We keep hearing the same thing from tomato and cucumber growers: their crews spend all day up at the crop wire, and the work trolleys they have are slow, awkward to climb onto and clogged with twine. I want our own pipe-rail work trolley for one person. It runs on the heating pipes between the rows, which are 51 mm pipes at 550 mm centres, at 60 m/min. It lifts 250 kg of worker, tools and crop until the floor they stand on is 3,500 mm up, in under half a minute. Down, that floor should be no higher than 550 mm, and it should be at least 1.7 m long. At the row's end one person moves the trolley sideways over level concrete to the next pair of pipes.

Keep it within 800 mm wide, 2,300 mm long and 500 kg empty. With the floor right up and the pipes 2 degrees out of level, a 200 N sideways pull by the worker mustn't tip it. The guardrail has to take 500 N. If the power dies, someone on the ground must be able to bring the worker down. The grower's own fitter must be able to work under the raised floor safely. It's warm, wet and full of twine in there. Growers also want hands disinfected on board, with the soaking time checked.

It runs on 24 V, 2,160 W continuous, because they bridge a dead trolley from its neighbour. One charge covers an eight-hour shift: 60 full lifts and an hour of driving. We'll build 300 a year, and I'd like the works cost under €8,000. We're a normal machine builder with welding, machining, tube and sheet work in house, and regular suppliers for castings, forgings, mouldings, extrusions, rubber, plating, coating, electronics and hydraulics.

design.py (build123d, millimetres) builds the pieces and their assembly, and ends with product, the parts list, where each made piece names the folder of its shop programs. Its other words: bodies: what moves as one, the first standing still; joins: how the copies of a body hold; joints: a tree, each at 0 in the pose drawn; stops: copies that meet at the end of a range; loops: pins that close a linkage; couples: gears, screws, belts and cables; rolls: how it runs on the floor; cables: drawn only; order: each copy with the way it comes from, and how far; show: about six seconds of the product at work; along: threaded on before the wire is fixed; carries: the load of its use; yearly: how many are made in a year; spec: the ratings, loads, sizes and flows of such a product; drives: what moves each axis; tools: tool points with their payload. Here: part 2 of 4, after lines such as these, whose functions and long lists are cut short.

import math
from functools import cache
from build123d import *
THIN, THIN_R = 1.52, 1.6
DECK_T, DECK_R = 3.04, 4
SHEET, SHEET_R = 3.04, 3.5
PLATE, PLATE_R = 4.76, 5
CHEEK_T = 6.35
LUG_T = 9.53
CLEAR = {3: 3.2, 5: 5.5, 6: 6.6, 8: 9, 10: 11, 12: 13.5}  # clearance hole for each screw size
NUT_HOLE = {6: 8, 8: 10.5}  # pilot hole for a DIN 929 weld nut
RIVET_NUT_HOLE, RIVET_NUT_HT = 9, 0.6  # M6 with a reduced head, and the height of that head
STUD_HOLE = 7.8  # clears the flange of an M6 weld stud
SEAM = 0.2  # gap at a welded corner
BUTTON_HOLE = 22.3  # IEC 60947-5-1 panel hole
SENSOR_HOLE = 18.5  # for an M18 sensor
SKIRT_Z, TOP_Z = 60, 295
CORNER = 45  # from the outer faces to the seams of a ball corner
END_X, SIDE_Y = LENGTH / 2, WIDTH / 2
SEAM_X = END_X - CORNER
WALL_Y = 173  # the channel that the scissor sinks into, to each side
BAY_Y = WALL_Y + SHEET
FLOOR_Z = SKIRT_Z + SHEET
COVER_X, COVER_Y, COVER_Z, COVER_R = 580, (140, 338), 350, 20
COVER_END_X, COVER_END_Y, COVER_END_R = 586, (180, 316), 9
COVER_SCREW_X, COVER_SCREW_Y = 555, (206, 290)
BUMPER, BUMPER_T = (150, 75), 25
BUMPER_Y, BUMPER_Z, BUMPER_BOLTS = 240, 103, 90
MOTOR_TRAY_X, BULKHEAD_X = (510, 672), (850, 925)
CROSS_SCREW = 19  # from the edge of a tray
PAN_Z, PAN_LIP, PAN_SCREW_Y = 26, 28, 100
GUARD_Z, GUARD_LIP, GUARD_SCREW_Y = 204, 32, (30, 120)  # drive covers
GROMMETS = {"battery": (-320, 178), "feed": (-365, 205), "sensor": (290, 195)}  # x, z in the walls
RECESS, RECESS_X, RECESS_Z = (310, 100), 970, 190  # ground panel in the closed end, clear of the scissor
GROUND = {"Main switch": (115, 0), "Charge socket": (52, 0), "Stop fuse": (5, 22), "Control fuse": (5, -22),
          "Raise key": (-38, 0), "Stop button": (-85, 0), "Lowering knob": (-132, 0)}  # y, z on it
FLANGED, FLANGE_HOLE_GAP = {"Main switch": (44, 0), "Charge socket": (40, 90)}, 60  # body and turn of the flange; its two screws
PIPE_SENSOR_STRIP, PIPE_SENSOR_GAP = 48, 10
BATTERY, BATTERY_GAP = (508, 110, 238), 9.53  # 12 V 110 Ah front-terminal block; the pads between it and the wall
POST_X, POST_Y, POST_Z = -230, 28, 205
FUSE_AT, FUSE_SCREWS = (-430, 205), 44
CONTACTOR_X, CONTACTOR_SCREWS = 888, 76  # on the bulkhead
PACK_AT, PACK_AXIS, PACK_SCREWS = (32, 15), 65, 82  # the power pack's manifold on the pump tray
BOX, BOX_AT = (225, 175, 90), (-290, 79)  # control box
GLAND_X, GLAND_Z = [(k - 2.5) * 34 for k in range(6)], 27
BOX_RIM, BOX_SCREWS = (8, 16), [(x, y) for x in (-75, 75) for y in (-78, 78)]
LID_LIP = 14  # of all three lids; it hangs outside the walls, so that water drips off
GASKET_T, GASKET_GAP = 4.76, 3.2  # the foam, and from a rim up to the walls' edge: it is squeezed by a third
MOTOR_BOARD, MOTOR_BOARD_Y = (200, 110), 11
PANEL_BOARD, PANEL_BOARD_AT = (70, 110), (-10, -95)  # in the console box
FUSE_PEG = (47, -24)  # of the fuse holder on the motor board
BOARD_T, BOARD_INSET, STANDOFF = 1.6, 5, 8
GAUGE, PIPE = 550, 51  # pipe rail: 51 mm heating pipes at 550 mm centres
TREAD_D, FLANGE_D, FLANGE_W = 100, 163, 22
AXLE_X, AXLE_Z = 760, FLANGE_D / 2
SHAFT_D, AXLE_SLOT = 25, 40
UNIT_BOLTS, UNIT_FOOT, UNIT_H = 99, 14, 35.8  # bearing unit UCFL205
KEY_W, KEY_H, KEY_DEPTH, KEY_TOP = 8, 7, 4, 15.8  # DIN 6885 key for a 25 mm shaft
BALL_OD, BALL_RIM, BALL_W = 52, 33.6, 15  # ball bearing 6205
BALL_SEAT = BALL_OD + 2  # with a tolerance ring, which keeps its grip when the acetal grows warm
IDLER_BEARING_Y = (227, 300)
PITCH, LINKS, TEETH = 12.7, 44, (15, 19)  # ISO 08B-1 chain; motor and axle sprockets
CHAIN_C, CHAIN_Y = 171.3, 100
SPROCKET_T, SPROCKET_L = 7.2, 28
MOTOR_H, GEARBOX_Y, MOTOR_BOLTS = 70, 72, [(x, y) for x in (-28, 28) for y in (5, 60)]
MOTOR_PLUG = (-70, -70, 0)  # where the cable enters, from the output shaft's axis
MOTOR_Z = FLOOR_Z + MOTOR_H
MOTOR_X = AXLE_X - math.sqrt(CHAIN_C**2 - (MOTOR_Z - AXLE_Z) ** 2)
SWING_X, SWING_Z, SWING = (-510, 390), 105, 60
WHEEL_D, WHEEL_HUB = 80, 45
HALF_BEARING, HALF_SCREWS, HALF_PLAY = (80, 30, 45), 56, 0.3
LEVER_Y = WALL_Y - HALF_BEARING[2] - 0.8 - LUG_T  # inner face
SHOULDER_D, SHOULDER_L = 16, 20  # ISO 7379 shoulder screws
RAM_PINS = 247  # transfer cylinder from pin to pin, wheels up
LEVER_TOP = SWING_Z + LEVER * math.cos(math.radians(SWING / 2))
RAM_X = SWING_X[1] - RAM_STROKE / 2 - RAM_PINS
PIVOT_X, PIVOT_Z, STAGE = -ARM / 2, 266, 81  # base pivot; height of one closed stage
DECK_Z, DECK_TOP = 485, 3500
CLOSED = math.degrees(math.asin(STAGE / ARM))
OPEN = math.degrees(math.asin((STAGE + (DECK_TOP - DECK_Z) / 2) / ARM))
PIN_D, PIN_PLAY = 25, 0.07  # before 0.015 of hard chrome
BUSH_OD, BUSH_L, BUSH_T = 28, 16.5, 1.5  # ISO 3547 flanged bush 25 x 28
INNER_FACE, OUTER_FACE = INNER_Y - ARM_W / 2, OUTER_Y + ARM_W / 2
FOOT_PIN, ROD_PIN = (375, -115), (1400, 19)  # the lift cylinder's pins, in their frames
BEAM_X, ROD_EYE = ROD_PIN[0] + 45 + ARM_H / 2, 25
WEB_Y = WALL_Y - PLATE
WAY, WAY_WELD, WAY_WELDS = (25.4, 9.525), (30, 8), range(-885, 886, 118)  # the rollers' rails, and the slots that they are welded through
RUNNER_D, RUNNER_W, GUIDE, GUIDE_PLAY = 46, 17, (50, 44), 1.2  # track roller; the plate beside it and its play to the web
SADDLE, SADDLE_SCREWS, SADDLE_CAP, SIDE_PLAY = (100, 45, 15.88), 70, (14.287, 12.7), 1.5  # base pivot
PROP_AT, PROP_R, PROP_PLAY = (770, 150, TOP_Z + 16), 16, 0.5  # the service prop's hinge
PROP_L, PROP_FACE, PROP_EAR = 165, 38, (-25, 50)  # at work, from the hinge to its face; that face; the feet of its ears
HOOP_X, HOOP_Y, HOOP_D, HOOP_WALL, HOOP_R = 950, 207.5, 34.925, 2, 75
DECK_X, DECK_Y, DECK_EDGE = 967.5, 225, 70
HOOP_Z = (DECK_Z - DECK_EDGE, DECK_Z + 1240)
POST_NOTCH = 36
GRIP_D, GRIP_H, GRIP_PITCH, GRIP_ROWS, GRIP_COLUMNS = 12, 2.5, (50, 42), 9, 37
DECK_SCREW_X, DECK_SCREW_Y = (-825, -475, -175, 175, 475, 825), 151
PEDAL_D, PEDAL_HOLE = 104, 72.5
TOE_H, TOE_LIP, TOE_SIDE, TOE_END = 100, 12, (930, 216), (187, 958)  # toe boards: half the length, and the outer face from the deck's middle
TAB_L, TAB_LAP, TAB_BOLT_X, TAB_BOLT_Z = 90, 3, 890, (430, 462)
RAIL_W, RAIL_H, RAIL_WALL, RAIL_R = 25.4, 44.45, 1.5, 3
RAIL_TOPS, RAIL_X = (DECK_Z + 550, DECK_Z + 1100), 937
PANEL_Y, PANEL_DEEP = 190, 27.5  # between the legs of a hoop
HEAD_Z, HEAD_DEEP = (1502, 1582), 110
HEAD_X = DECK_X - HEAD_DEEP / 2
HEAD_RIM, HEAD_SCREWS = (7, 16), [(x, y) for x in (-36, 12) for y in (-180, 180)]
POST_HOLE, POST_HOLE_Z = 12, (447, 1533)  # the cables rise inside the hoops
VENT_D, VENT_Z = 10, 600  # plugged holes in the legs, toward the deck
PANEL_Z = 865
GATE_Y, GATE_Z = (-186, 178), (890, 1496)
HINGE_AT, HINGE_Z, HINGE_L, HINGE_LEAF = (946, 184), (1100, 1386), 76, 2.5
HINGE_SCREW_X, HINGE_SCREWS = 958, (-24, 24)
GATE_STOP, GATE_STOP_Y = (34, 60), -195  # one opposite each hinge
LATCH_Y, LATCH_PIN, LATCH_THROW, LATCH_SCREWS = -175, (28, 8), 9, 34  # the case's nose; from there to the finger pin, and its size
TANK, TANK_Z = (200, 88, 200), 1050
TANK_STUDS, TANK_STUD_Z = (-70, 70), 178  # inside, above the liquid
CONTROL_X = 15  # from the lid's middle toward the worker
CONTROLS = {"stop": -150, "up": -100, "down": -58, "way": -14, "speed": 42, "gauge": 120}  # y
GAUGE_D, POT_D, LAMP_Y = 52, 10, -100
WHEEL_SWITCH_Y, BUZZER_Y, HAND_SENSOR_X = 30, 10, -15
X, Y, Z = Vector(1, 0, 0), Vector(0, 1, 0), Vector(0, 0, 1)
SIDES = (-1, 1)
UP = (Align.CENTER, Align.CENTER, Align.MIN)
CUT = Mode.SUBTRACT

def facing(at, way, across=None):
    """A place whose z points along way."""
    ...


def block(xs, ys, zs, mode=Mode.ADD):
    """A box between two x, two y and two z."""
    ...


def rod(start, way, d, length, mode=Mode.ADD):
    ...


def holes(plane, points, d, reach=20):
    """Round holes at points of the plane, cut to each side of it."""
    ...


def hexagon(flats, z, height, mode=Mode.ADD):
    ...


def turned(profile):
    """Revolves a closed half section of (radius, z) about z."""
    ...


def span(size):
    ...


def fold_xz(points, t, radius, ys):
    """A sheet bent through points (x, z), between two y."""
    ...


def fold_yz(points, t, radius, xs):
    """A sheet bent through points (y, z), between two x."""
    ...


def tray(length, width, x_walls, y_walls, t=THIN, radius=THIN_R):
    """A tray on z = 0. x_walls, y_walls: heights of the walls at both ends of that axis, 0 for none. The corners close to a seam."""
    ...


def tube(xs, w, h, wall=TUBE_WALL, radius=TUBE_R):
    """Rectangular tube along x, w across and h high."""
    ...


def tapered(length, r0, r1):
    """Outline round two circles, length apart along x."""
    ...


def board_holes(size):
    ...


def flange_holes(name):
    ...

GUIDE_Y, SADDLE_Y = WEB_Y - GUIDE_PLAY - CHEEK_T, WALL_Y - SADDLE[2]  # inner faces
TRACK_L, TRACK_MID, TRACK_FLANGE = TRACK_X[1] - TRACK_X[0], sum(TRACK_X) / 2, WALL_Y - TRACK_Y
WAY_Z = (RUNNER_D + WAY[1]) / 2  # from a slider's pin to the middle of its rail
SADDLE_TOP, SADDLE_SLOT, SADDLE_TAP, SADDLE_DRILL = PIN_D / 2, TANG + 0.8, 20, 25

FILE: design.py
@cache
def make_pivot_saddle():
    """The base pin drops in from above, with its flats upright."""
    length, low, t = SADDLE
    with BuildPart() as saddle:
        with BuildSketch() as outline:
            with Locations((0, -low)):
                Rectangle(length, low + SADDLE_TOP, align=(Align.CENTER, Align.MIN))
            fillet(outline.vertices().group_by(Axis.Y)[0], 12)
            with BuildSketch(mode=CUT):
                Circle(PIN_D / 2)
                Rectangle(SADDLE_SLOT, PIN_D, mode=Mode.INTERSECT)
                Rectangle(SADDLE_SLOT, PIN_D, align=(Align.CENTER, Align.MIN))
            chamfer(outline.vertices().group_by(Axis.Y)[-1].sort_by(Axis.X)[1:3], 3)
        extrude(amount=t / 2, both=True)
        for x in span(SADDLE_SCREWS):  # M8
            rod((x, SADDLE_TOP, 0), -Y, 8, SADDLE_TAP, CUT)
            rod((x, SADDLE_TOP, 0), -Y, 6.8, SADDLE_DRILL, CUT)
    return saddle.part


@cache
def make_saddle_cap():
    """Seats on the saddle, and shuts the base pin in."""
    with BuildPart() as cap:
        Box(SADDLE[0], *SADDLE_CAP)
        holes(Plane.XY, [(x, 0) for x in span(SADDLE_SCREWS)], CLEAR[8])
    return cap.part


PROP_DROP = PROP_AT[2] - PIVOT_Z + RUNNER_D / 2  # from the hinge down to the rail
PROP_TIPS = [Vector(-PROP_L, z - PROP_DROP) for z in (0, PROP_FACE)]
PROP_SWING = 180 + math.degrees(math.atan(PROP_TIPS[1].Y / PROP_TIPS[1].X) + math.asin(PROP_R / PROP_TIPS[1].length))


@cache
def make_service_prop():
    """Drawn at work, with its toe on the rail and its face against the roller: it holds the deck at 2.3 m.
    It is flipped there from beside the chassis, and lies stowed on the track."""
    tangents = [(tip.normalized() * PROP_R).rotate(Axis.Z, s * math.degrees(math.acos(PROP_R / tip.length))) for s, tip in zip((1, -1), PROP_TIPS)]
    with BuildPart() as prop:
        with BuildSketch():
            Polygon(PROP_TIPS[0], *tangents, PROP_TIPS[1], align=None)
            Circle(PROP_R)
            Circle(12.3 / 2, mode=CUT)
        extrude(amount=LUG_T / 2, both=True)
    return prop.part


@cache
def make_prop_ear():
    with BuildPart() as ear:
        with BuildSketch() as outline:
            Polygon((PROP_EAR[0], -PROP_R), (PROP_EAR[1], -PROP_R), (PROP_EAR[1], 6 - PROP_R), (12, PROP_R), (PROP_EAR[0], PROP_R), align=None)
            fillet(outline.vertices().group_by(Axis.Y)[-1], 12)
            Circle(12.3 / 2, mode=CUT)
        extrude(amount=CHEEK_T / 2, both=True)
    return ear.part


# ======================================================================== deck and guardrail
def grip_holes():
    """A rectangular grid, with room left for the foot switch and the screws."""
    grid = [((i - GRIP_COLUMNS // 2) * GRIP_PITCH[0], (j - GRIP_ROWS // 2) * GRIP_PITCH[1]) for j in range(GRIP_ROWS) for i in range(GRIP_COLUMNS)]
    return [(x, y) for x, y in grid if math.hypot(x, y) > PEDAL_D / 2 + GRIP_D + 5]


@cache
def make_deck():
    with BuildPart() as deck:
        fold_yz([(DECK_Y, -DECK_EDGE), (DECK_Y, 0), (-DECK_Y, 0), (-DECK_Y, -DECK_EDGE)], DECK_T, DECK_R, span(2 * (DECK_X - POST_NOTCH)))
        fold_xz([(DECK_X, -DECK_EDGE), (DECK_X, 0), (-DECK_X, 0), (-DECK_X, -DECK_EDGE)], DECK_T, DECK_R, span(2 * (DECK_Y - POST_NOTCH)))
        holes(Plane.XY, [(0, 0)], PEDAL_HOLE)
        holes(Plane.XY, [(x, s * DECK_SCREW_Y) for x in DECK_SCREW_X for s in SIDES], CLEAR[8])
        holes(Plane.XZ, [(s * TAB_BOLT_X, z - DECK_Z) for s in SIDES for z in TAB_BOLT_Z], CLEAR[8], DECK_Y)
        with Locations(*grip_holes()):  # collars, punched up for grip
            Cylinder((GRIP_D + DECK_T) / 2, GRIP_H, align=UP)
            Cylinder(GRIP_D / 2, 4 * GRIP_H, mode=CUT)
    return deck.part


def toe_board(half):
    """An angle along x that stands on z = 0, with its outer face on y = 0. The lip stiffens its top."""
    with BuildPart() as board:
        fold_yz([(0, 0), (0, TOE_H), (-TOE_LIP, TOE_H)], THIN, THIN_R, span(2 * half))
    return board.part


@cache
def make_side_toe_board():
    return toe_board(TOE_SIDE[0])


@cache
def make_end_toe_board():
    return toe_board(TOE_END[0])


@cache
def make_hoop():
    foot, top = HOOP_Z[0], HOOP_Z[1] - HOOP_D / 2
    with BuildPart() as hoop:
        with BuildLine(Plane.YZ) as path:
            FilletPolyline((-HOOP_Y, foot), (-HOOP_Y, top), (HOOP_Y, top), (HOOP_Y, foot), radius=HOOP_R)
        with BuildSketch(Plane.XY.offset(foot)):
            with Locations((0, -HOOP_Y)):
                Circle(HOOP_D / 2)
                Circle(HOOP_D / 2 - HOOP_WALL, mode=CUT)
        sweep(path=path.line)
        holes(Plane.XZ, [(0, z) for z in POST_HOLE_Z], POST_HOLE, HOOP_Y)
        for s in SIDES:
            rod((0, s * HOOP_Y, VENT_Z), -X, VENT_D, HOOP_D, CUT)
    return hoop.part


COPE_D = 35  # hole saw


@cache
def make_rail():
    with BuildPart() as rail:
        tube((-RAIL_X, RAIL_X), RAIL_W, RAIL_H, RAIL_WALL, RAIL_R)
        holes(Plane.XY, [(s * HOOP_X, 0) for s in SIDES], COPE_D, RAIL_H)  # coped to the hoops
    return rail.part


@cache
def make_post_tab():
    with BuildPart() as tab:
        with BuildSketch():
            with Locations((-TAB_L / 2, 0)):
                RectangleRounded(TAB_L, DECK_EDGE - 8, 5)
        extrude(amount=PLATE / 2, both=True)
        holes(Plane.XY, [(TAB_BOLT_X - HOOP_X - TAB_LAP, z) for z in span(TAB_BOLT_Z[1] - TAB_BOLT_Z[0])], CLEAR[8])
    return tab.part


@cache
def make_foot_tie():
    """Joins the feet of the gate's hoop, which has no panel, and so halves the bending of its legs."""
    with BuildPart() as tie:
        with BuildSketch():
            RectangleRounded(2 * HOOP_Y + 2 * TAB_LAP, DECK_EDGE - 8, 2)
        extrude(amount=PLATE)
    return tie.part


def rim(size, widths, screws, hole, t):
    """A box's rim or its gasket: it fits inside the walls, and hangs from z = 0."""
    length, width = [side - 2 * THIN - SEAM for side in size[:2]]
    with BuildPart() as band:
        with BuildSketch():
            Rectangle(length, width)
            RectangleRounded(length - 2 * widths[0], width - 2 * widths[1], 3, mode=CUT)
        extrude(amount=-t)
        holes(Plane.XY, screws, hole)
    return band.part


HEAD, HEAD_H = (HEAD_DEEP, 2 * PANEL_Y), HEAD_Z[1] - HEAD_Z[0] - THIN


def head_box():
    """What the boxes in both hoops share; the outer face is at +x. The corners and their reliefs are welded tight."""
    tray(*HEAD, [HEAD_H] * 2, [HEAD_H] * 2)
    holes(Plane.XZ, [(HOOP_X - HEAD_X, POST_HOLE_Z[1] - HEAD_Z[0])], POST_HOLE, PANEL_Y)


@cache
def make_console_box():
    with BuildPart() as box:
        head_box()
        holes(Plane.YZ.offset(HEAD_DEEP / 2), [(-WHEEL_SWITCH_Y, HEAD_H / 2)], BUTTON_HOLE)
        holes(Plane.YZ.offset(-HEAD_DEEP / 2), [(-BUZZER_Y, HEAD_H / 2)], BUTTON_HOLE)
        holes(Plane.XY, [Vector(p) + PANEL_BOARD_AT for p in board_holes(PANEL_BOARD)], 4.2)  # clinch standoffs
    return box.part


@cache
def make_timer_box():
    with BuildPart() as box:
        head_box()
        holes(Plane.YZ.offset(-HEAD_DEEP / 2), [(LAMP_Y, HEAD_H / 2)], BUTTON_HOLE)
        holes(Plane.XY, [(HAND_SENSOR_X, 0)], SENSOR_HOLE)
    return box.part


@cache
def make_head_rim():
    """Welded in all round, and tapped M5."""
    return rim(HEAD, HEAD_RIM, HEAD_SCREWS, 5, SHEET)


@cache
def make_head_gasket():
    return rim(HEAD, HEAD_RIM, HEAD_SCREWS, CLEAR[5], GASKET_T)


def head_lid():
    """Squeezes the gasket until it lies on the box's walls. A lip hangs over each long side."""
    x = HEAD_DEEP / 2 + THIN_R + THIN
    fold_xz([(x, -LID_LIP), (x, 0), (-x, 0), (-x, -LID_LIP)], THIN, THIN_R, span(2 * PANEL_Y - 1))
    holes(Plane.XY, HEAD_SCREWS, CLEAR[5])


@cache
def make_console_lid():
    with BuildPart() as lid:
        head_lid()
        holes(Plane.XY, [(-CONTROL_X, -CONTROLS[c]) for c in ("stop", "up", "down", "way")], BUTTON_HOLE)
        holes(Plane.XY, [(-CONTROL_X, -CONTROLS["speed"])], POT_D + 0.3)
        holes(Plane.XY, [(-CONTROL_X, -CONTROLS["gauge"])], GAUGE_D + 0.5)
    return lid.part


@cache
def make_timer_lid():
    with BuildPart() as lid:
        head_lid()
    return lid.part


@cache
def make_end_panel():
    with BuildPart() as panel:
        tray(2 * PANEL_Y, HEAD_Z[0] - PANEL_Z, [PANEL_DEEP] * 2, [PANEL_DEEP] * 2)
    return panel.part


GATE_W, GATE_H = GATE_Y[1] - GATE_Y[0], GATE_Z[1] - GATE_Z[0]


@cache
def make_gate():
    middle = Vector(sum(GATE_Y) / 2, sum(GATE_Z) / 2)
    x, y = middle.X - LATCH_Y - LATCH_PIN[0], HINGE_Z[1] - middle.Y
    with BuildPart() as gate:
        tray(GATE_W, GATE_H, [PANEL_DEEP] * 2, [PANEL_DEEP] * 2)
        holes(Plane.YZ.offset(-GATE_W / 2), [(z + dz - middle.Y, DECK_X - HINGE_SCREW_X) for z in HINGE_Z for dz in HINGE_SCREWS], CLEAR[5])
        holes(Plane.XY, [(x, y + dy) for dy in span(LATCH_SCREWS)], CLEAR[5])
        with BuildSketch():  # the latch's finger pin reaches through to the inside
            with Locations((x - LATCH_THROW / 2, y)):
                SlotCenterToCenter(LATCH_THROW, LATCH_PIN[1] + 2)
        extrude(amount=THIN, mode=CUT)
    return gate.part


@cache
def make_gate_stop():
    """The gate shuts against its inner face, and the latch's bolt snaps in behind the upper one."""
    with BuildPart() as stop:
        with BuildSketch():
            RectangleRounded(*GATE_STOP, 6)
        extrude(amount=SHEET)
    return stop.part


@cache
def make_dip_tank():
    """Front, sides and bottom; the seams are welded tight."""
    with BuildPart() as tank:
        tray(TANK[0], TANK[2], [TANK[1]] * 2, (TANK[1], 0))
    return tank.part


@cache
def make_tank_back():
    with BuildPart() as back:
        with BuildSketch():
            Rectangle(TANK[0], TANK[2], align=(Align.CENTER, Align.MIN))
        extrude(amount=THIN)
        holes(Plane.XY, [(x, TANK_STUD_Z) for x in TANK_STUDS], STUD_HOLE)
    return back.part


# ======================================================================== control box and boards
@cache
def make_control_box():
    """The corners and their reliefs are welded tight. Studs under the floor hold it down."""
    length, width, height = BOX
    with BuildPart() as box:
        tray(length, width, [height] * 2, [height] * 2)
        holes(Plane.XY, [(x, y + MOTOR_BOARD_Y) for x, y in board_holes(MOTOR_BOARD)], 4.2)  # clinch standoffs
        holes(Plane.XZ.offset(width / 2), [(x, GLAND_Z) for x in GLAND_X], 20.2)  # M20 glands
    return box.part


@cache
def make_control_rim():
    """Welded in all round, and tapped M5."""
    return rim(BOX, BOX_RIM, BOX_SCREWS, 5, SHEET)


@cache
def make_control_gasket():
    return rim(BOX, BOX_RIM, BOX_SCREWS, CLEAR[5], GASKET_T)


@cache
def make_control_lid():
    length, width = [size + 2 * (THIN + THIN_R) for size in BOX[:2]]
    with BuildPart() as lid:
        tray(length, width, [LID_LIP] * 2, [LID_LIP] * 2)
        holes(Plane.XY, BOX_SCREWS, CLEAR[5])
    return lid.part


def bare_board(size, *pegs):
    with BuildPart() as board:
        with BuildSketch():
            Rectangle(*size)
        extrude(amount=BOARD_T)
        holes(Plane.XY, board_holes(size), CLEAR[3])
        for peg in pegs:
            holes(Plane.XY, [peg], 2.4)
    return board.part


@cache
def make_motor_board():
    return bare_board(MOTOR_BOARD, FUSE_PEG)


@cache
def make_panel_board():
    return bare_board(PANEL_BOARD)


# ======================================================================== bought: fasteners
HEX = {5: (8, 3.5), 6: (10, 4), 8: (13, 5.3), 10: (16, 6.4), 12: (18, 7.5)}  # ISO 4017: across flats, head height
DOME = {3: (5.6, 2.4), 5: (9.5, 2.75), 6: (10.5, 3.3), 8: (14, 4.4)}  # ISO 7380, ISO 7045: head
SOCKET = {6: (10, 5), 8: (13, 6)}  # ISO 4762: head, key
LOCK_NUT = {5: (4.7, 6.2), 6: (5.2, 7), 8: (6.8, 9.2), 12: (10.8, 14.4)}  # ISO 7040: the hexagon, and with the collar
WELD_NUT = {6: (11, 5), 8: (14, 6.5)}  # DIN 929: across flats, height
WASHER = {5: (5.3, 10, 1), 6: (6.4, 12, 1.6), 8: (8.4, 16, 1.6), 12: (13, 24, 2.5)}  # ISO 7089


def shank(d, length):
    turned([(0, 0), (d / 2, 0), (d / 2, 0.6 - length), (d / 2 - 0.6, -length), (0, -length)])


@cache
def make_hex_bolt(d, length):
    with BuildPart() as bolt:
        hexagon(HEX[d][0], 0, HEX[d][1])
        shank(d, length)
    return bolt.part


@cache
def make_button_screw(d, length):
    across, high = DOME[d]
    with BuildPart() as screw:
        with BuildSketch(Plane.XZ):
            with BuildLine():
                Polyline((0.21 * across, high), (0, high), (0, 0), (across / 2, 0), (across / 2, 0.15 * high))
                RadiusArc((across / 2, 0.15 * high), (0.21 * across, high), -0.45 * across)
            make_face()
        revolve(axis=Axis.Z)
        hexagon(0.6 * d, 0.4 * high, high, CUT)
        shank(d, length)
    return screw.part


@cache
def make_cap_screw(d, length):
    across, key = SOCKET[d]
    with BuildPart() as screw:
        Cylinder(across / 2, d, align=UP)
        hexagon(key, 0.45 * d, d, CUT)
        shank(d, length)
    return screw.part


@cache
def make_set_screw(length):
    with BuildPart() as screw:
        shank(6, length)
        hexagon(3, -2.3, 3, CUT)
    return screw.part


@cache
def make_lock_nut(d):
    flats, (low, high) = HEX[d][0], LOCK_NUT[d]
    with BuildPart() as nut:
        hexagon(flats, 0, low)
        Cylinder(0.46 * flats, high, align=UP)
        Hole(d / 2)
    return nut.part


@cache
def make_dome_nut():
    with BuildPart() as nut:
        hexagon(10, 0, 4.8)
        Cylinder(4.75, 12, align=UP)
        fillet(nut.edges().sort_by(Axis.Z)[-1], 4.5)
        Cylinder(3, 8, align=UP, mode=CUT)
    return nut.part


def ring(outside, bore, zs):
    turned([(bore / 2, zs[0]), (outside / 2, zs[0]), (outside / 2, zs[1]), (bore / 2, zs[1])])


@cache
def make_washer(d):
    bore, outside, t = WASHER[d]
    with BuildPart() as washer:
        ring(outside, bore, (0, t))
    return washer.part


@cache
def make_thin_nut(d, flats, height):
    with BuildPart() as nut:
        hexagon(flats, 0, height)
        Hole(d / 2)
    return nut.part


@cache
def make_weld_nut(d):
    flats, height = WELD_NUT[d]
    with BuildPart() as nut:
        hexagon(flats, 0, height)
        rod((0, 0, 0), -Z, NUT_HOLE[d] - 0.1, 0.7)  # pilot
        Hole(d / 2)
    return nut.part


RIVET_NUT_D, RIVET_NUT_BODY, RIVET_NUT_HEAD, RIVET_NUT_NECK = 6, 8.9, 9.9, 7.2
RIVET_NUT_L, RIVET_NUT_TL = 14.5, 6.5  # in all, and its thread


@cache
def make_rivet_nut():
    """As sold, without the fold that it gets behind the wall."""
    with BuildPart() as nut:
        Cylinder(RIVET_NUT_HEAD / 2, RIVET_NUT_HT, align=UP)
        Cylinder(RIVET_NUT_BODY / 2, RIVET_NUT_L - RIVET_NUT_HT, align=(Align.CENTER, Align.CENTER, Align.MAX))
        chamfer(nut.faces().sort_by(Axis.Z)[0].edges(), 0.4)
        with Locations((0, 0, (RIVET_NUT_HT - RIVET_NUT_L) / 2 - 0.3)):
            with PolarLocations(RIVET_NUT_BODY / 2, 24):  # straight knurl
                Box(0.3, 0.06 * RIVET_NUT_BODY, RIVET_NUT_L - RIVET_NUT_HT - 0.6, mode=CUT)
        Cylinder(RIVET_NUT_D / 2, 3 * RIVET_NUT_L, mode=CUT)
        with Locations((0, 0, RIVET_NUT_HT - RIVET_NUT_L + RIVET_NUT_TL)):  # the neck that folds
            Cylinder(RIVET_NUT_NECK / 2, RIVET_NUT_L, align=UP, mode=CUT)
    return nut.part


@cache
def make_standoff():
    with BuildPart() as post:
        ring(4.2, 3, (0, STANDOFF))
    return post.part


@cache
def make_weld_stud(length):
    with BuildPart() as stud:
        Cylinder(7.5 / 2, 1, align=UP)
        Cylinder(3, length, align=UP)
    return stud.part


@cache
def make_shoulder_screw():
    with BuildPart() as screw:
        turned([(0, -18), (6, -18), (6, -4), (4.8, -4), (4.8, 0), (SHOULDER_D / 2, 0), (SHOULDER_D / 2, SHOULDER_L), (12, SHOULDER_L), (12, SHOULDER_L + 10), (0, SHOULDER_L + 10)])
        hexagon(8, SHOULDER_L + 3.4, 7, CUT)
    return screw.part


@cache
def make_key(length):
    with BuildPart() as key:
        with BuildSketch():
            SlotOverall(length, KEY_W)
        extrude(amount=KEY_H)
    return key.part


@cache
def make_tube_plug(w, h, wall, radius):
    """Its head lies on z = 0 and has a drain hole."""
    with BuildPart() as plug:
        for inset, height in ((0, 1.5), (wall - 0.02, -11)):
            with BuildSketch():
                if 2 * radius == w:
                    Circle(radius - inset)
                else:
                    RectangleRounded(w - 2 * inset, h - 2 * inset, radius - inset)
            extrude(amount=height)
        rod((0, 0, 0), -Z, min(w, h) - 2 * wall - 4, 11, CUT)
        Hole(2)
    return plug.part


@cache
def make_hole_plug():
    """Its head lies on z = 0. The barb on its split shank snaps in behind the wall."""
    r, grip = VENT_D / 2 - 0.05, HOOP_WALL + 1
    with BuildPart() as plug:
        turned([(1, 0), (1, 1.5), (r + 2, 1.5), (r + 2, 0), (r, 0), (r, -grip), (r + 0.4, -grip), (r - 0.4, -grip - 3), (r - 1, -grip - 3), (r - 1, 0)])
        with Locations((0, 0, -grip - 3)):
            with PolarLocations(0, 2, angular_range=180):
                Box(2 * VENT_D, 1.5, grip + 3, align=UP, mode=CUT)
    return plug.part


# ======================================================================== bought: bearings, chain drive, wheels
@cache
def make_bush():
    with BuildPart() as bush:
        turned([(PIN_D / 2, BUSH_T - BUSH_L), (BUSH_OD / 2 - 0.2, BUSH_T - BUSH_L), (BUSH_OD / 2, BUSH_T - BUSH_L + 0.6), (BUSH_OD / 2, 0), (17.5, 0), (17.5, BUSH_T), (PIN_D / 2 + 1, BUSH_T), (PIN_D / 2, BUSH_T - 1)])
    return bush.part


@cache
def make_inner_ring():
    with BuildPart() as race:
        ring(BALL_RIM, SHAFT_D, (0, BALL_W))
    return race.part


@cache
def make_outer_ring():
    with BuildPart() as race:
        ring(BALL_OD, BALL_RIM + 0.1, (0.3, BALL_W - 0.3))
        ring(BALL_OD, BALL_OD - 8, (0, BALL_W))
    return race.part


@cache
def make_tolerance_ring():
    with BuildPart() as waves:
        ring(BALL_SEAT + 0.04, BALL_OD - 0.04, (0, BALL_W))
    return waves.part


UNIT_RIM, UNIT_GRUB_Z, UNIT_GRUBS = 33.7, UNIT_H - 5, (90, 210)


@cache
def make_bearing_housing():
    """UCFL205, with the insert's outer ring."""
    with BuildPart() as housing:
        for turn in (0, 180):
            extrude(tapered(UNIT_BOLTS / 2, 34, 15.5).rotate(Axis.Z, turn), amount=UNIT_FOOT)
        turned([(0, UNIT_FOOT), (32, UNIT_FOOT), (31, 27), (25, 27), (25, 24.5), (0, 24.5)])
        rod((0, 0, 21.5), (0.64, 0.77, 0), 6, 41)  # grease nipple
        Cylinder(29, 7, align=UP, mode=CUT)
        Hole(UNIT_RIM / 2 + 0.05)
        holes(Plane.XY, [(x, 0) for x in span(UNIT_BOLTS)], 16)
    return housing.part


def radial(angle, r, z=0):
    """A place at radius r whose z points outward."""
    return Rot(0, 0, angle) * facing((r, 0, z), X)


@cache
def make_bearing_insert():
    with BuildPart() as insert:
        ring(UNIT_RIM, SHAFT_D, (1.7, UNIT_H))
        with Locations(*[radial(angle, 0, UNIT_GRUB_Z) for angle in UNIT_GRUBS]):
            Cylinder(3, UNIT_RIM, align=UP, mode=CUT)
    return insert.part


CHAIN_ROLLER = 8.51
PITCH_R = [PITCH / 2 / math.sin(math.pi / n) for n in TEETH]
SPROCKETS = ((66.2, 45, 20, 6, 12.8), (82.4, 60, SHAFT_D, KEY_W, KEY_TOP))  # tips, hub, bore, keyway's width and floor
SET_SCREW_Z = SPROCKET_L / 2


@cache
def make_sprocket(k):
    """A tooth gap and the keyway lie toward +x."""
    tips, hub, bore, key, key_top = SPROCKETS[k]
    r, seat, half = PITCH_R[k], 0.505 * CHAIN_ROLLER, SPROCKET_T / 2
    with BuildPart() as sprocket:
        turned([(0, -half), (r - 3, -half), (tips / 2, 1.6 - half), (tips / 2, half - 1.6), (r - 3, half), (hub / 2, half), (hub / 2, SPROCKET_L - half), (0, SPROCKET_L - half)])
        with BuildSketch() as gaps:
            with PolarLocations(r, TEETH[k]):
                Circle(seat)
                Polygon((-0.4 * seat, -0.9 * seat), (4, -1.6 * seat), (4, 1.6 * seat), (-0.4 * seat, 0.9 * seat), align=None)
        extrude(gaps.sketch, amount=half, both=True, mode=CUT)
        Hole(bore / 2)
        block((0, key_top), span(key), span(2 * SPROCKET_L), CUT)
        with Locations(*[radial(angle, 0, SET_SCREW_Z) for angle in (0, 90)]):  # M6
            Cylinder(3, hub, align=UP, mode=CUT)
    return sprocket.part


def chain_pins():
    """Clockwise from the top of the motor sprocket, which is at the origin."""
    (r1, r2), (n1, n2) = PITCH_R, TEETH
    lean = math.degrees(math.asin((r1 - r2) / CHAIN_C))
    run, wrap = CHAIN_C * math.cos(math.radians(lean)) / PITCH, n2 * (0.5 - lean / 180)
    axle, pins = CHAIN_C * X, []
    for k in range(LINKS):
        if k < run:
            pins.append(Vector(k * PITCH, r1).rotate(Axis.Z, -lean))
        elif k < run + wrap:
            pins.append(axle + (r2 * Y).rotate(Axis.Z, -lean - (k - run) * 360 / n2))
        elif k < 2 * run + wrap:
            pins.append(axle + Vector((run + wrap - k) * PITCH, -r2).rotate(Axis.Z, lean))
        else:
            pins.append((-r1 * Y).rotate(Axis.Z, lean - (k - 2 * run - wrap) * 360 / n1))
    return pins


@cache
def make_chain():
    pins = chain_pins()
    links = [Location((p + q) / 2, (0, 0, X.get_signed_angle(q - p, Z))) for p, q in zip(pins, pins[1:] + pins[:1])]
    with BuildPart() as chain:
        with Locations(*pins):
            Cylinder(CHAIN_ROLLER / 2, 7.75)
            Cylinder(4.45 / 2, 17)
        for first, z in ((0, 7.75 / 2), (1, 5.7)):  # inner and outer plates
            with BuildSketch(Plane.XY.offset(z), Plane.XY.offset(-z - 1.55)):
                with Locations(*links[first::2]):
                    SlotCenterToCenter(PITCH, 11.8)
            extrude(amount=1.55)
    return chain.part


MOTOR_TAP = 16


@cache
def make_gearmotor():
    """Lies as in the trolley, with its axis on y: gearbox, motor, brake and terminal box."""
    with BuildPart() as unit:
        block(span(84), (-10, GEARBOX_Y), (-MOTOR_H, 48))
        fillet(unit.edges().filter_by(Axis.Y).group_by(Axis.Z)[-1], 28)
        rod((0, -10, 0), -Y, 102, 125)
        rod((0, -135, 0), -Y, 84, 30)
        block((MOTOR_PLUG[0] + 8, -40), [MOTOR_PLUG[1] + y for y in span(56)], span(44))
        rod(MOTOR_PLUG, X, 16, 10)
        rod((0, GEARBOX_Y, 0), -Y, 20.1, 30, CUT)
        for x, y in MOTOR_BOLTS:
            rod((x, y, -MOTOR_H), Z, 8, MOTOR_TAP, CUT)
    return unit.part


@cache
def make_gearmotor_shaft():
    """With its key; z = 0 is the sprocket's plane."""
    with BuildPart() as shaft:
        rod((0, 0, -6), Z, 19.98, CHAIN_Y - GEARBOX_Y + 35)
        block((0, 12.5), span(6), (-2, 23))
    return shaft.part


@cache
def make_wheel_centre():
    with BuildPart() as centre:
        half = [(16.05, 22), (21, 22), (21, 2.4), (27, 2.4), (27, 20), (32, 20)]
        turned(half + [(r, -z) for r, z in half[::-1]])
    return centre.part


@cache
def make_wheel_tread():
    with BuildPart() as tread:
        Cylinder(WHEEL_D / 2, 40)
        fillet(tread.edges().filter_by(GeomType.CIRCLE), 3)
        Hole(32)
    return tread.part


@cache
def make_wheel_bearings():
    with BuildPart() as bearings:
        ring(17, 12.05, span(WHEEL_HUB))
        for s in SIDES:
            ring(32, 17, (s * 12, s * 21.7))
    return bearings.part


# ======================================================================== bought: hydraulics
LOWER_OUTER = Pos(PIVOT_X, 0, PIVOT_Z) * Rot(0, -CLOSED, 0)
LOWER_INNER = Pos(PIVOT_X, 0, PIVOT_Z + STAGE) * Rot(0, CLOSED, 0)
UPPER_OUTER, UPPER_INNER = [Pos(0, 0, STAGE) * frame for frame in (LOWER_OUTER, LOWER_INNER)]


def point(frame, x=0, y=0, z=0):
    return (frame * Pos(x, y, z)).position


def lift_pins(angle):
    """Foot pin and rod pin with the arms at that angle, from the knee."""
    return [point(Rot(0, s * angle, 0), x, 0, z) for s, (x, z) in ((1, FOOT_PIN), (-1, ROD_PIN))]


LIFT_PINS, LIFT_OPEN = [(rod_pin - foot_pin).length for foot_pin, rod_pin in map(lift_pins, (CLOSED, OPEN))]
# bore, rod, tube, eye, pin, foot eye's width, rod eye's width, from pin to pin as drawn, barrel's end, stroke, the piston's place in it, ports
CYLINDERS = {
    "lift": (50, 36, 60, 50, PIN_D, 2 * (INNER_FACE - LUG_T) - 1, ROD_EYE, LIFT_PINS, 900, 690, 2.5, (75,)),
    "transfer": (25, 16, 35, 32, SHOULDER_D, SHOULDER_L - 0.5, SHOULDER_L - 0.5, RAM_PINS, 215, 115, 0, (36, 168)),
}
PORT_H, NIPPLE = 34, (6, 35)  # elbow or burst valve, from the tube; the grease nipple of a bushed eye, from the pin
BARREL_FOOT, PISTON_L = 16, 20  # from the eye to the bore; the piston


@cache
def make_barrel(kind):
    """The foot pin lies along y at the origin, and the rod points to +x. The piston stops at both ends of the bore."""
    bore, rod_d, tube_d, eye, pin_d, wide, _, _, front, stroke, _, ports = CYLINDERS[kind]
    back = eye / 2 + 4
    with BuildPart() as barrel:
        rod((back, 0, 0), X, tube_d, front - back)
        chamfer(barrel.edges().filter_by(GeomType.CIRCLE), 2)
        rod((0, -wide / 2, 0), Y, eye, wide)
        block((0, back), span(min(wide, 0.6 * tube_d)), span(0.6 * eye))
        for x in ports:
            rod((x, 0, 0), Z if kind == "lift" else -Z, 21, tube_d / 2 + PORT_H)
        if kind == "lift":
            rod((0, 0, 0), -Z, *NIPPLE)
        rod((eye / 2 + BARREL_FOOT, 0, 0), X, bore, stroke + PISTON_L, CUT)
        rod((front, 0, 0), -X, rod_d + 0.1, front - stroke, CUT)
        holes(Plane.XZ, [(0, 0)], pin_d + 0.2, wide)
    return barrel.part


@cache
def make_piston_rod(kind):
    bore, rod_d, _, eye, pin_d, _, wide, pins, _, _, out, _ = CYLINDERS[kind]
    start = eye / 2 + BARREL_FOOT + out
    with BuildPart() as piston:
        rod((start, 0, 0), X, bore - 0.1, PISTON_L)
        rod((start, 0, 0), X, rod_d, pins - start - 0.75 * eye)
        block((pins - 0.75 * eye, pins), span(wide), span(rod_d))
        rod((pins, -wide / 2, 0), Y, eye, wide)
        if kind == "lift":
            rod((pins, 0, 0), -Z, *NIPPLE)
        holes(Plane.XZ, [(pins, 0)], pin_d + 0.2, wide)
    return piston.part


MANIFOLD, MANIFOLD_TAP = (85, 110, 120), 18
PACK_PORTS = {"lift": (-25, 50), "wheels down": (32, 50), "wheels up": (32, 24), "release": (-25, 95)}  # x, z on the near face
PACK_STUDS = {"plus": (-120, 82), "minus": (-85, 82)}  # x, z; they stand on the start relay, toward -y
PORT_L, RELAY_Y, STUD_L, VALVE_Y, VALVE_D, VALVE_H = 18, -72, 12, (-42, -15, 12), 25, 45

@cache
def make_power_pack():
    """Stands on its manifold, the motor toward -x and the tank toward +x."""
    length, width, height = MANIFOLD
    with BuildPart() as pack:
        block(span(length), span(width), (0, height))
        rod((-length / 2, 0, PACK_AXIS), -X, 114, 155)
        rod((length / 2, 0, PACK_AXIS), X, 124, 220)
        fillet(pack.edges().filter_by(GeomType.CIRCLE).sort_by(Axis.X)[-1], 16)
        rod((200, 0, PACK_AXIS), Z, 34, 76)  # filler and breather
        block((-135, -70), (RELAY_Y, -30), (62, 102))  # start relay
        for x, z in PACK_STUDS.values():
            rod((x, RELAY_Y, z), -Y, 13, STUD_L)
        for y in VALVE_Y:  # solenoid valves
            rod((0, y, height), Z, VALVE_D, VALVE_H)
        for x, z in PACK_PORTS.values():
            rod((x, -width / 2, z), -Y, 19, PORT_L)
        for y in span(PACK_SCREWS):
            rod((0, y, 0), Z, 10, MANIFOLD_TAP, CUT)
    return pack.part


@cache
def make_pull_knob():
    with BuildPart() as knob:
        turned([(0, -20), (5, -20), (5, 0), (8, 0), (8, 4), (4, 4), (4, 9), (13, 12), (13, 18), (9, 21), (0, 21)])
    return knob.part


# ======================================================================== bought: electrics
POST_H = 14


@cache
def make_battery():
    """The posts stand on a step at the -x end."""
    with BuildPart() as battery:
        Box(*BATTERY, align=UP)
        fillet(battery.edges(), 4)
        block((-BATTERY[0], POST_X + 25), span(BATTERY[1]), (POST_Z, BATTERY[2]), CUT)
        with Locations(*[(POST_X, s * POST_Y, POST_Z) for s in SIDES]):
            Cylinder(9, POST_H, align=UP)
    return battery.part


FUSE_STUD, CONTACTOR_STUD, FOOT_T = (25, 26), (14, 88), 4  # offset and height of the M8 studs; the feet


@cache
def make_fuse_holder():
    with BuildPart() as holder:
        Box(30, FUSE_SCREWS + 16, FOOT_T, align=UP)
        Box(76, 26, 16, align=UP)
        with Locations(*[(s * FUSE_STUD[0], 0) for s in SIDES]):
            Cylinder(6.5, FUSE_STUD[1], align=UP)
        holes(Plane.XY, [(0, y) for y in span(FUSE_SCREWS)], CLEAR[6])
    return holder.part


@cache
def make_contactor():
    with BuildPart() as contactor:
        Box(30, CONTACTOR_SCREWS + 18, FOOT_T, align=UP)
        Box(48, 56, 74, align=UP)
        fillet(contactor.edges().filter_by(Axis.Z), 4)
        with Locations(*[(0, s * CONTACTOR_STUD[0]) for s in SIDES]):
            Cylinder(6.5, CONTACTOR_STUD[1], align=UP)
        holes(Plane.XY, [(0, y) for y in span(CONTACTOR_SCREWS)], CLEAR[6])
    return contactor.part


BEZEL, BEZEL_H, BARREL_D, BARREL_L, CONTACTS_L = 29.5, 11, 22, 20, 47


@cache
def make_switch_body():
    """One-piece 22 mm body with its terminals behind; the bezel seats on z = 0."""
    with BuildPart() as body:
        turned([(0, -BARREL_L), (BARREL_D / 2, -BARREL_L), (BARREL_D / 2, 0), (BEZEL / 2, 0), (BEZEL / 2, BEZEL_H - 2), (BEZEL / 2 - 2, BEZEL_H), (11.3, BEZEL_H), (11.3, 4), (12.5, 4), (12.5, 1), (0, 1)])
        block(span(16), span(14), (-CONTACTS_L, -BARREL_L))
    return body.part


@cache
def make_switch_head(kind):
    """What stands in the bezel: a mushroom, a button, a grip, a key, a lens or a cap."""
    with BuildPart() as head:
        rod((0, 0, 1), Z, 24.8, 2.9)
        rod((0, 0, 1), Z, 22.4, BEZEL_H - 1)
        if kind == "mushroom":
            rod((0, 0, BEZEL_H), Z, 18, 9)
            rod((0, 0, 20), Z, 40, 19)
            fillet(head.edges().sort_by(Axis.Z)[-1], 9)
        if kind in ("grip", "key"):
            block(span(22), span(7 if kind == "grip" else 3), (BEZEL_H + 0.5, 25 if kind == "grip" else 36))
            rod((0, 0, BEZEL_H), Z, 12, 3)
        if kind == "lens":
            rod((0, 0, BEZEL_H), Z, 22.4, 4)
            fillet(head.edges().sort_by(Axis.Z)[-1], 3.5)
    return head.part


FLANGE_T, FLANGED_L, POLES = 5, 30, (13, 16)  # the flange; the body behind it; offset and length of its two M8 studs


def flanged_body(name):
    """Its flange seats on z = 0."""
    d, turn = FLANGED[name]
    for half in (0, 180):
        extrude(tapered(FLANGE_HOLE_GAP / 2, d / 2 + 2, 8).rotate(Axis.Z, turn + half), amount=FLANGE_T)
    rod((0, 0, 0), -Z, d, FLANGED_L)
    for s in SIDES:
        rod((0, s * POLES[0], -FLANGED_L), -Z, 13, POLES[1])
    holes(Plane.XY, [p - GROUND[name] for p in flange_holes(name)], CLEAR[5])


@cache
def make_main_switch():
    with BuildPart() as switch:
        flanged_body("Main switch")
        ring(24, 14.2, (FLANGE_T, 18))
    return switch.part


@cache
def make_main_key():
    with BuildPart() as key:
        block(span(44), span(8), (19, 38))
        fillet(key.edges().filter_by(Axis.Y), 6)
        rod((0, 0, FLANGE_T), Z, 14, 17)
    return key.part


@cache
def make_charge_socket():
    with BuildPart() as socket:
        flanged_body("Charge socket")
        ring(34, 28, (FLANGE_T, 22))
        for s in SIDES:  # contact pins
            rod((0, s * 7, FLANGE_T), Z, 7, 14)
    return socket.part


@cache
def make_socket_cap():
    with BuildPart() as cap:
        turned([(17, 12), (19, 12), (19, 23), (17, 25), (0, 25), (0, 22), (17, 22)])
    return cap.part


POT_L, GAUGE_L = 22, 38


@cache
def make_speed_pot():
    """Seats on the panel's back, at z = 0."""
    with BuildPart() as pot:
        turned([(0, -POT_L), (12, -POT_L), (12, 0), (POT_D / 2, 0), (POT_D / 2, 8), (3, 8), (3, 22), (0, 22)])
    return pot.part


@cache
def make_speed_knob():
    with BuildPart() as knob:
        turned([(10, 2.5), (19, 2.5), (19, 5), (14, 7), (13, 24), (0, 24), (0, 22), (3, 22), (3, 9), (10, 9)])
    return knob.part


@cache
def make_gauge():
    with BuildPart() as gauge:
        turned([(0, -GAUGE_L), (GAUGE_D / 2, -GAUGE_L), (GAUGE_D / 2, 0), (29, 0), (29, 3), (26, 5), (24, 3.5), (0, 3.5)])
    return gauge.part


@cache
def make_ring_nut(d):
    with BuildPart() as nut:
        ring(d + 9, d, (0, 6))
    return nut.part


PEDAL_L = 26


@cache
def make_pedal_body():
    with BuildPart() as body:
        turned([(0, -PEDAL_L), (36, -PEDAL_L), (36, 0), (PEDAL_D / 2, 0), (PEDAL_D / 2, 3), (PEDAL_D / 2 - 6, 7), (33, 7), (33, 4), (38, 4), (38, 1), (0, 1)])
    return body.part


@cache
def make_pedal_cap():
    with BuildPart() as cap:
        rod((0, 0, 1), Z, 65.6, 13)
        fillet(cap.edges().sort_by(Axis.Z)[-1], 6)
        rod((0, 0, 1), Z, 75.6, 3)
    return cap.part


SENSOR_L = 65


@cache
def make_sensor():
    """Its face is z = 0."""
    with BuildPart() as sensor:
        rod((0, 0, 0), -Z, 18, SENSOR_L)
    return sensor.part


GLAND_H = 27


@cache
def make_gland():
    with BuildPart() as gland:
        hexagon(25, 0, 17)
        turned([(0, -9), (10, -9), (10, 0), (12, 0), (12, 20), (8, GLAND_H), (0, GLAND_H)])
        Hole(6.6)
    return gland.part


@cache
def make_grommet(hole, bore, rim=2):
    with BuildPart() as grommet:
        ring(hole, bore, span(SHEET))
        for s in SIDES:
            ring(hole + 2 * rim, bore, (s * SHEET / 2, s * (SHEET / 2 + 2.2)))
    return grommet.part


@cache
def make_post_grommet(flange):
    """Lines a cable hole in a hoop's leg, which lies along x. The longer one takes in the box's wall too."""
    inside = HOOP_D / 2 - HOOP_WALL
    with BuildPart() as grommet:
        rod((0, 0, 0), Z, POST_HOLE + 3, inside)
        rod((-HOOP_D, 0, 0), X, 2 * inside, 2 * HOOP_D, Mode.INTERSECT)
        rod((0, 0, 0), Z, POST_HOLE, flange)
        rod((0, 0, flange), Z, POST_HOLE + 3, 1)
        rod((-HOOP_D, 0, 0), X, 2 * inside - 2, 2 * HOOP_D, CUT)
        Hole(POST_HOLE / 2 - 1.2)
    return grommet.part


KNUCKLE_D, LEAF_L = 12, DECK_X - HINGE_AT[0]


@cache
def make_hinge_leaf(side):
    """The pin is the z axis. The leaf at +y has the outer knuckles and the pin, the one at -y the middle knuckle with the spring."""
    with BuildPart() as leaf:
        block((0, LEAF_L), (side * KNUCKLE_D / 2, side * (KNUCKLE_D / 2 - HINGE_LEAF)), span(HINGE_L))
        Cylinder(KNUCKLE_D / 2, HINGE_L)
        if side > 0:
            Cylinder(KNUCKLE_D / 2 + 0.3, HINGE_L / 2 + 0.4, mode=CUT)
            Cylinder(3, HINGE_L)
        else:
            for s in SIDES:
                rod((0, 0, s * HINGE_L / 4), s * Z, KNUCKLE_D + 0.6, HINGE_L, CUT)
            Hole(3.05)
            holes(Plane.XZ, [(HINGE_SCREW_X - HINGE_AT[0], z) for z in HINGE_SCREWS], CLEAR[5])
    return leaf.part


LATCH_CASE, LATCH_FOOT, LATCH_BOLT, LATCH_OUT = (56, 16, 16), 2, 10, 10  # the bolt is square, and stands out so far
LATCH_Z = (SHEET + 0.5, SHEET + 0.5 + LATCH_BOLT)  # it passes half a millimetre behind the stop


@cache
def make_latch_case():
    """Seats on the gate's outer face, with its nose at the origin and toward +x. Its spring is left undrawn."""
    (length, width, height), (pin_x, pin_d) = LATCH_CASE, LATCH_PIN
    with BuildPart() as case:
        block((-length, 0), span(LATCH_SCREWS + 14), (0, LATCH_FOOT))
        fillet(case.edges().filter_by(Axis.Z), 4)
        block((-length, 0), span(width), (0, height))
        block((2 - length, 0), span(LATCH_BOLT + 0.2), (LATCH_Z[0] - 0.1, LATCH_Z[1] + 0.1), CUT)
        with BuildSketch():
            with Locations((-pin_x - LATCH_THROW / 2, 0)):
                RectangleRounded(LATCH_THROW + pin_d, pin_d + 0.4, pin_d / 2)
        extrude(amount=height, mode=CUT)
        holes(Plane.XY, [(-pin_x, y) for y in span(LATCH_SCREWS)], CLEAR[5])
    return case.part


@cache
def make_latch_bolt():
    """The bevel rides over the stop as the gate swings shut; the pin draws the bolt from either side."""
    pin_x, pin_d = LATCH_PIN
    with BuildPart() as bolt:
        block((-pin_x - 12, LATCH_OUT), span(LATCH_BOLT), LATCH_Z)
        chamfer(bolt.edges().filter_by(Axis.Y).group_by(Axis.X)[-1].sort_by(Axis.Z)[-1], LATCH_BOLT - 1)
        rod((-pin_x, 0, -20), Z, pin_d, LATCH_CASE[2] + 36)
    return bolt.part


# ======================================================================== places, joins and order of assembly
PLACES, BODIES, JOINS = {}, {"chassis": []}, []
PAIR = (Rot(0, 0, 180), Location())  # a far piece and, half a turn round, its near twin
AWAY = 400


def triple(vector):
    return [round(v, 3) for v in Vector(vector)]


def put(piece, body, *places):
    """Adds copies of a piece to a body, and gives their names."""
    had = PLACES.setdefault(piece, [])
    names = [f"{piece}-{len(had) + k + 1}" for k in range(len(places))]
    had += places
    BODIES.setdefault(body, []).extend(names)
    return names


def place_of(copy):
    piece, number = copy.rsplit("-", 1)
    return PLACES[piece][int(number) - 1]


def join(how, these, those):
    """Joins the copies in pairs; the shorter list is shared out evenly."""
    count = max(len(these), len(those))
    JOINS.extend([these[k * len(these) // count], those[k * len(those) // count], how] for k in range(count))


def come(copies, *moves):
    """The steps that bring copies in. The moves lead from their places outward: a vector, or a length along each copy's own z."""
    steps = {}
    for copy in copies:
        path = [triple(move if isinstance(move, Vector) else Plane(place_of(copy)).z_dir * move) for move in moves or (AWAY,)]
        steps.setdefault(str(path), {"put": [], "path": path})["put"].append(copy)
    return list(steps.values())


def group(name, steps, *moves, **words):
    """What is built aside, and the step that brings it in."""
    return [{"group": name, "steps": steps}, {"put": ["@" + name], "path": [triple(move) for move in moves or (AWAY * Z,)], **words}]


def tipped(pivot, angle):
    """On its way in, the console end of a group is raised about that pivot."""
    return {"at": triple(pivot), "axis": triple(Y), "angle": angle}


def outward(s, x, y, z, across=X):
    """A place on side s whose z points away from the middle plane."""
    return facing((x, s * y, z), s * Y, across)


def lifted(places, height):
    return [place * Pos(0, 0, height) for place in places]


def flipped(places, depth):
    """On the far face of what the places stand on."""
    return [place * Pos(0, 0, -depth) * Rot(180, 0, 0) for place in places]


def weld_nuts(d, body, screws, grip, sheets, *moves):
    """Behind the sheets that the screws pass."""
    nuts = put(f"Weld nut M{d}", body, *flipped(screws, grip))
    join("weld", nuts, sheets)
    return come(nuts, 10, *moves)


def plugs(name, body, tubes, places, *moves):
    ends = put(name, body, *places)
    join("press", ends, tubes)
    return come(ends, *moves)


# Screws without a lock nut are set with thread locker. These go into weld nuts on the chassis:
CONTACTOR, FUSE = Pos(CONTACTOR_X, 0, FLOOR_Z), outward(1, FUSE_AT[0], BAY_Y, FUSE_AT[1])
CONTACTOR_FEET = [CONTACTOR * Pos(0, y, FOOT_T) for y in span(CONTACTOR_SCREWS)]
FUSE_FEET = [FUSE * Pos(0, y, FOOT_T) for y in span(FUSE_SCREWS)]
PAN_FEET = [facing((x, s * PAN_SCREW_Y, SKIRT_Z - THIN), -Z) for x in (MOTOR_TRAY_X[1] - CROSS_SCREW, BULKHEAD_X[0] + CROSS_SCREW) for s in SIDES]
GUARD_FEET = [Pos(x - CROSS_SCREW, s * y, GUARD_Z) for x in (MOTOR_TRAY_X[0], BULKHEAD_X[0]) for s in SIDES for y in GUARD_SCREW_Y]
COVER_FEET = [Pos(sx * COVER_SCREW_X, s * y, COVER_Z) for s in SIDES for sx in SIDES for y in COVER_SCREW_Y]
RECESS_FLOOR = facing((RECESS_X, 0, RECESS_Z), X)
SADDLES = [facing((PIVOT_X, s * (SADDLE_Y + SADDLE[2] / 2), PIVOT_Z), -Y) for s in SIDES]
PIPE_SENSOR = facing((GROMMETS["sensor"][0], GAUGE / 2, AXLE_Z - TREAD_D / 2 + PIPE_SENSOR_GAP), -Z)


def weld_track(name, body, place, s, z):
    """A track on side s with its rail, which lies at that height."""
    track = put(name, body, place)
    rail = put("Roller rail" if body == "chassis" else "Deck rail", body, Pos(TRACK_MID, s * (WEB_Y - WAY[0] / 2), z))
    join("weld", rail, track)
    return track, come(rail, -s * AWAY * Y)


def weld_scissor_seats(walls):
    """Tracks, saddles and the prop's ears go on in a jig, so the scissor brings no fixed width to the walls."""
    steps = []
    for s, wall, name, turn in zip(SIDES, walls, ("Base track", "Prop track"), PAIR[::-1]):
        track, rail = weld_track(name, "chassis", Pos(TRACK_MID, s * WALL_Y, PIVOT_Z) * turn, s, PIVOT_Z - WAY_Z)
        join("weld", track, [wall])
        steps += group(name.lower() + " set", come(track) + rail)
    ears = put("Prop ear", "chassis", *[facing(Vector(PROP_AT) + y * Y, -Y) for y in span(LUG_T + 2 * PROP_PLAY + CHEEK_T)])
    saddles = put("Pivot saddle", "chassis", *SADDLES)
    join("weld", ears, track)
    join("weld", saddles, walls)
    return steps + come(ears + saddles, AWAY * Z)


def weld_chassis():
    walls = put("Inner wall", "chassis", *[Pos(0, s * (WALL_Y + SHEET / 2), 0) for s in SIDES])
    floors = [put(name, "chassis", Location())[0] for name in ("Pump tray", "Motor tray", "Drive bulkhead", "Cross member", "Notch tray")]
    brackets = put("Swing bracket", "chassis", *[Pos(x, s * (WALL_Y - HALF_BEARING[2] / 2), SWING_Z) for s in SIDES for x in SWING_X])
    anchor = put("Ram anchor", "chassis", outward(-1, RAM_X, LEVER_Y, LEVER_TOP))
    rib, recess = put("Anchor rib", "chassis", Location()), put("Stop recess", "chassis", RECESS_FLOOR * Pos(0, 0, -THIN))
    trays, shells = put("Battery tray", "chassis", *PAIR), put("Side shell", "chassis", *PAIR)
    strip = put("Sensor strip", "chassis", Pos(PIPE_SENSOR.position.X, 0, 0))
    ends = put("Notched end", "chassis", PAIR[0]) + put("Closed end", "chassis", PAIR[1])
    corner_at = [(-1, -1, 180), (1, -1, 270), (-1, 1, 90), (1, 1, 0)]
    corners = put("Ball corner", "chassis", *[Pos(sx * SEAM_X, sy * (SIDE_Y - CORNER), TOP_Z - CORNER) * Rot(0, 0, turn) for sx, sy, turn in corner_at])
    cover_ends = put("Cover end", "chassis", *[Pos(0, s * sum(COVER_END_Y) / 2, 0) * turn for s in SIDES for turn in PAIR])
    for these, those in ((floors, walls[:1]), (floors, walls[1:]), (brackets, walls), (anchor + rib, floors[:1]), (rib, anchor + walls[:1]), (recess, ends[1:]),
                         (trays, walls), (trays, shells), (strip, walls[1:] + shells[1:]), (shells, walls), (corners, shells), (corners, ends * 2), (cover_ends, shells)):
        join("weld", these, those)  # MAG, stitched inside, ground flush outside
    for end in ends:
        join("weld", [end], walls + shells)
    steps = come(walls[:1], AWAY * Z) + come(floors, AWAY * Y)
    for screws, t, sheets in ((CONTACTOR_FEET, FOOT_T, floors[2:3]), (PAN_FEET, THIN, floors[1:3]), (GUARD_FEET, THIN, floors[1:3])):
        steps += weld_nuts(6, "chassis", screws, t + SHEET, sheets, AWAY * Y)
    steps += come(walls[1:], AWAY * Y) + weld_nuts(6, "chassis", FUSE_FEET, FOOT_T + SHEET, walls[1:], AWAY * Z) + come(anchor, AWAY * Z) + come(rib, AWAY * Z)
    steps += come(brackets, AWAY * Z) + weld_scissor_seats(walls) + come(strip, AWAY * Y)
    for s, tray_, shell, end in zip(SIDES, trays, shells, ends):
        steps += come([tray_], s * AWAY * Y) + come([shell], s * AWAY * Y)
    steps += come(ends[:1], -AWAY * X) + come(ends[1:], AWAY * X) + come(recess, -AWAY * Z) + come(corners, AWAY * Z) + come(cover_ends, AWAY * Z)
    for s, screws, sheets in zip(SIDES, (COVER_FEET[:4], COVER_FEET[4:]), (cover_ends[:2], cover_ends[2:])):
        steps += weld_nuts(6, "chassis", screws, THIN + SHEET, sheets, s * AWAY * Y)
    return steps


def fit_bumpers():
    pads = [facing((sx * END_X, sy * BUMPER_Y, BUMPER_Z), sx * X) for sx in SIDES for sy in SIDES]
    bolts = [pad * Pos(x, 0, BUMPER_T + SHEET) for pad in pads for x in span(BUMPER_BOLTS)]
    return (come(put("Bumper pad", "chassis", *pads)) + come(put("Bumper plate", "chassis", *lifted(pads, BUMPER_T)))
            + come(put("Button screw M8x45", "chassis", *bolts)) + come(put("Lock nut M8", "chassis", *flipped(bolts, BUMPER_T + 2 * SHEET)), 20, -AWAY * Z))


def panel_switch(name, body, place, t, *nut_moves):
    """A 22 mm device goes in from the front; its nut comes from behind."""
    unit = put(name, body, place) + put(name + " head", body, place)
    return come(unit) + come(put("Switch nut", body, *flipped([place], t)), *nut_moves)


ON_PANEL = {name: RECESS_FLOOR * Pos(*where) for name, where in GROUND.items()}


def fit_switches():
    steps = []
    for name, nut_moves in zip(FLANGED, ((12, -AWAY * Z), (CONTACTS_L + 5, AWAY * Z))):
        screws = [RECESS_FLOOR * Pos(p + FLANGE_T * Z) for p in flange_holes(name)]
        steps += come(put(name, "chassis", ON_PANEL[name]) + put(name + " head", "chassis", ON_PANEL[name]))
        steps += come(put("Button screw M5x16", "chassis", *screws)) + come(put("Lock nut M5", "chassis", *flipped(screws, FLANGE_T + THIN)), *nut_moves)
    for name in ("Stop fuse", "Control fuse", "Raise key", "Stop button")[::-1]:
        steps += panel_switch(name, "chassis", ON_PANEL[name], THIN, CONTACTS_L, AWAY * Z)
    knob = ON_PANEL["Lowering knob"]
    return steps + come(put("Lowering knob", "chassis", knob)) + come(put("Thin nut M10", "chassis", *flipped([knob], THIN)), 22, -AWAY * Z)


def axle_bolts(x, grip, length):
    """Heads in the channel, nuts in the bays."""
    heads = [facing((x + dx, s * WALL_Y, AXLE_Z), -s * Y) for s in SIDES for dx in span(UNIT_BOLTS)]
    washers = flipped(heads, SHEET + grip)
    return (come(put(f"Bolt M12x{length}", "chassis", *heads), length + 1, -AWAY * Z) + come(put("Washer M12", "chassis", *washers), length - SHEET - grip + 0.5, -AWAY * Z)
            + come(put("Lock nut M12", "chassis", *lifted(washers, WASHER[12][2])), length - SHEET - grip - 2, -AWAY * Z))


def end_screws(body, places):
    return come(put("End washer", body, *places)) + come(put("Bolt M10x25", body, *lifted(places, CHEEK_T)))


def fit_idlers():
    sides = [outward(s, -AXLE_X, 0, AXLE_Z) for s in SIDES]
    axle, plates = put("Idler axle", "chassis", sides[1]), put("Axle plate", "chassis", *lifted(sides, BAY_Y))
    join("weld", plates[:1], axle)  # the far plate slides on the axle, and finds its wall when it is bolted
    steps = come(axle) + come(plates)
    for s, side, body in zip(SIDES, sides, ("near idler", "far idler")):
        roller = put("Idler roller", body, side)
        seats = [side * Pos(0, 0, y) for y in IDLER_BEARING_Y]
        inner, outer = put("Bearing inner ring", "chassis", *seats), put("Bearing outer ring", body, *seats)
        waves = put("Tolerance ring", body, *seats)
        join("press", waves, roller)
        join("press", outer, waves)
        spacer = put("Idler spacer", "chassis", seats[0] * Pos(0, 0, BALL_W))
        steps += group(body + " set", come(roller) + come(waves[:1], -AWAY) + come(waves[1:]) + come([inner[0], outer[0]], -AWAY) + come(spacer) + come([inner[1], outer[1]]), s * AWAY * Y)
    steps += end_screws("chassis", lifted(sides, IDLER_BEARING_Y[1] + BALL_W))
    return group("idler end", steps, -AWAY * Z) + axle_bolts(-AXLE_X, CHEEK_T, 30)


CHAIN = facing((MOTOR_X, CHAIN_Y, MOTOR_Z), -Y, (AXLE_X - MOTOR_X, 0, AXLE_Z - MOTOR_Z))


def sprocket_place(k):
    """Turned so that a tooth gap takes a roller of the chain."""
    centre = k * CHAIN_C * X
    roller = min(chain_pins(), key=lambda p: (p - centre - (2 * k - 1) * PITCH_R[k] * X).length) - centre
    return CHAIN * Pos(centre) * Rot(0, 0, math.degrees(math.atan2(roller.Y, roller.X)))


def fit_sprocket(k, name, body):
    place, (_, _, bore, _, key_top) = sprocket_place(k), SPROCKETS[k]
    screws = [place * radial(angle, r + 10, SET_SCREW_Z) for angle, r in ((0, key_top - 0.3), (90, bore / 2 - 0.01))]
    return come(put(name, body, place), 2 * AWAY * Y) + come(put("Set screw M6x10", body, *screws))
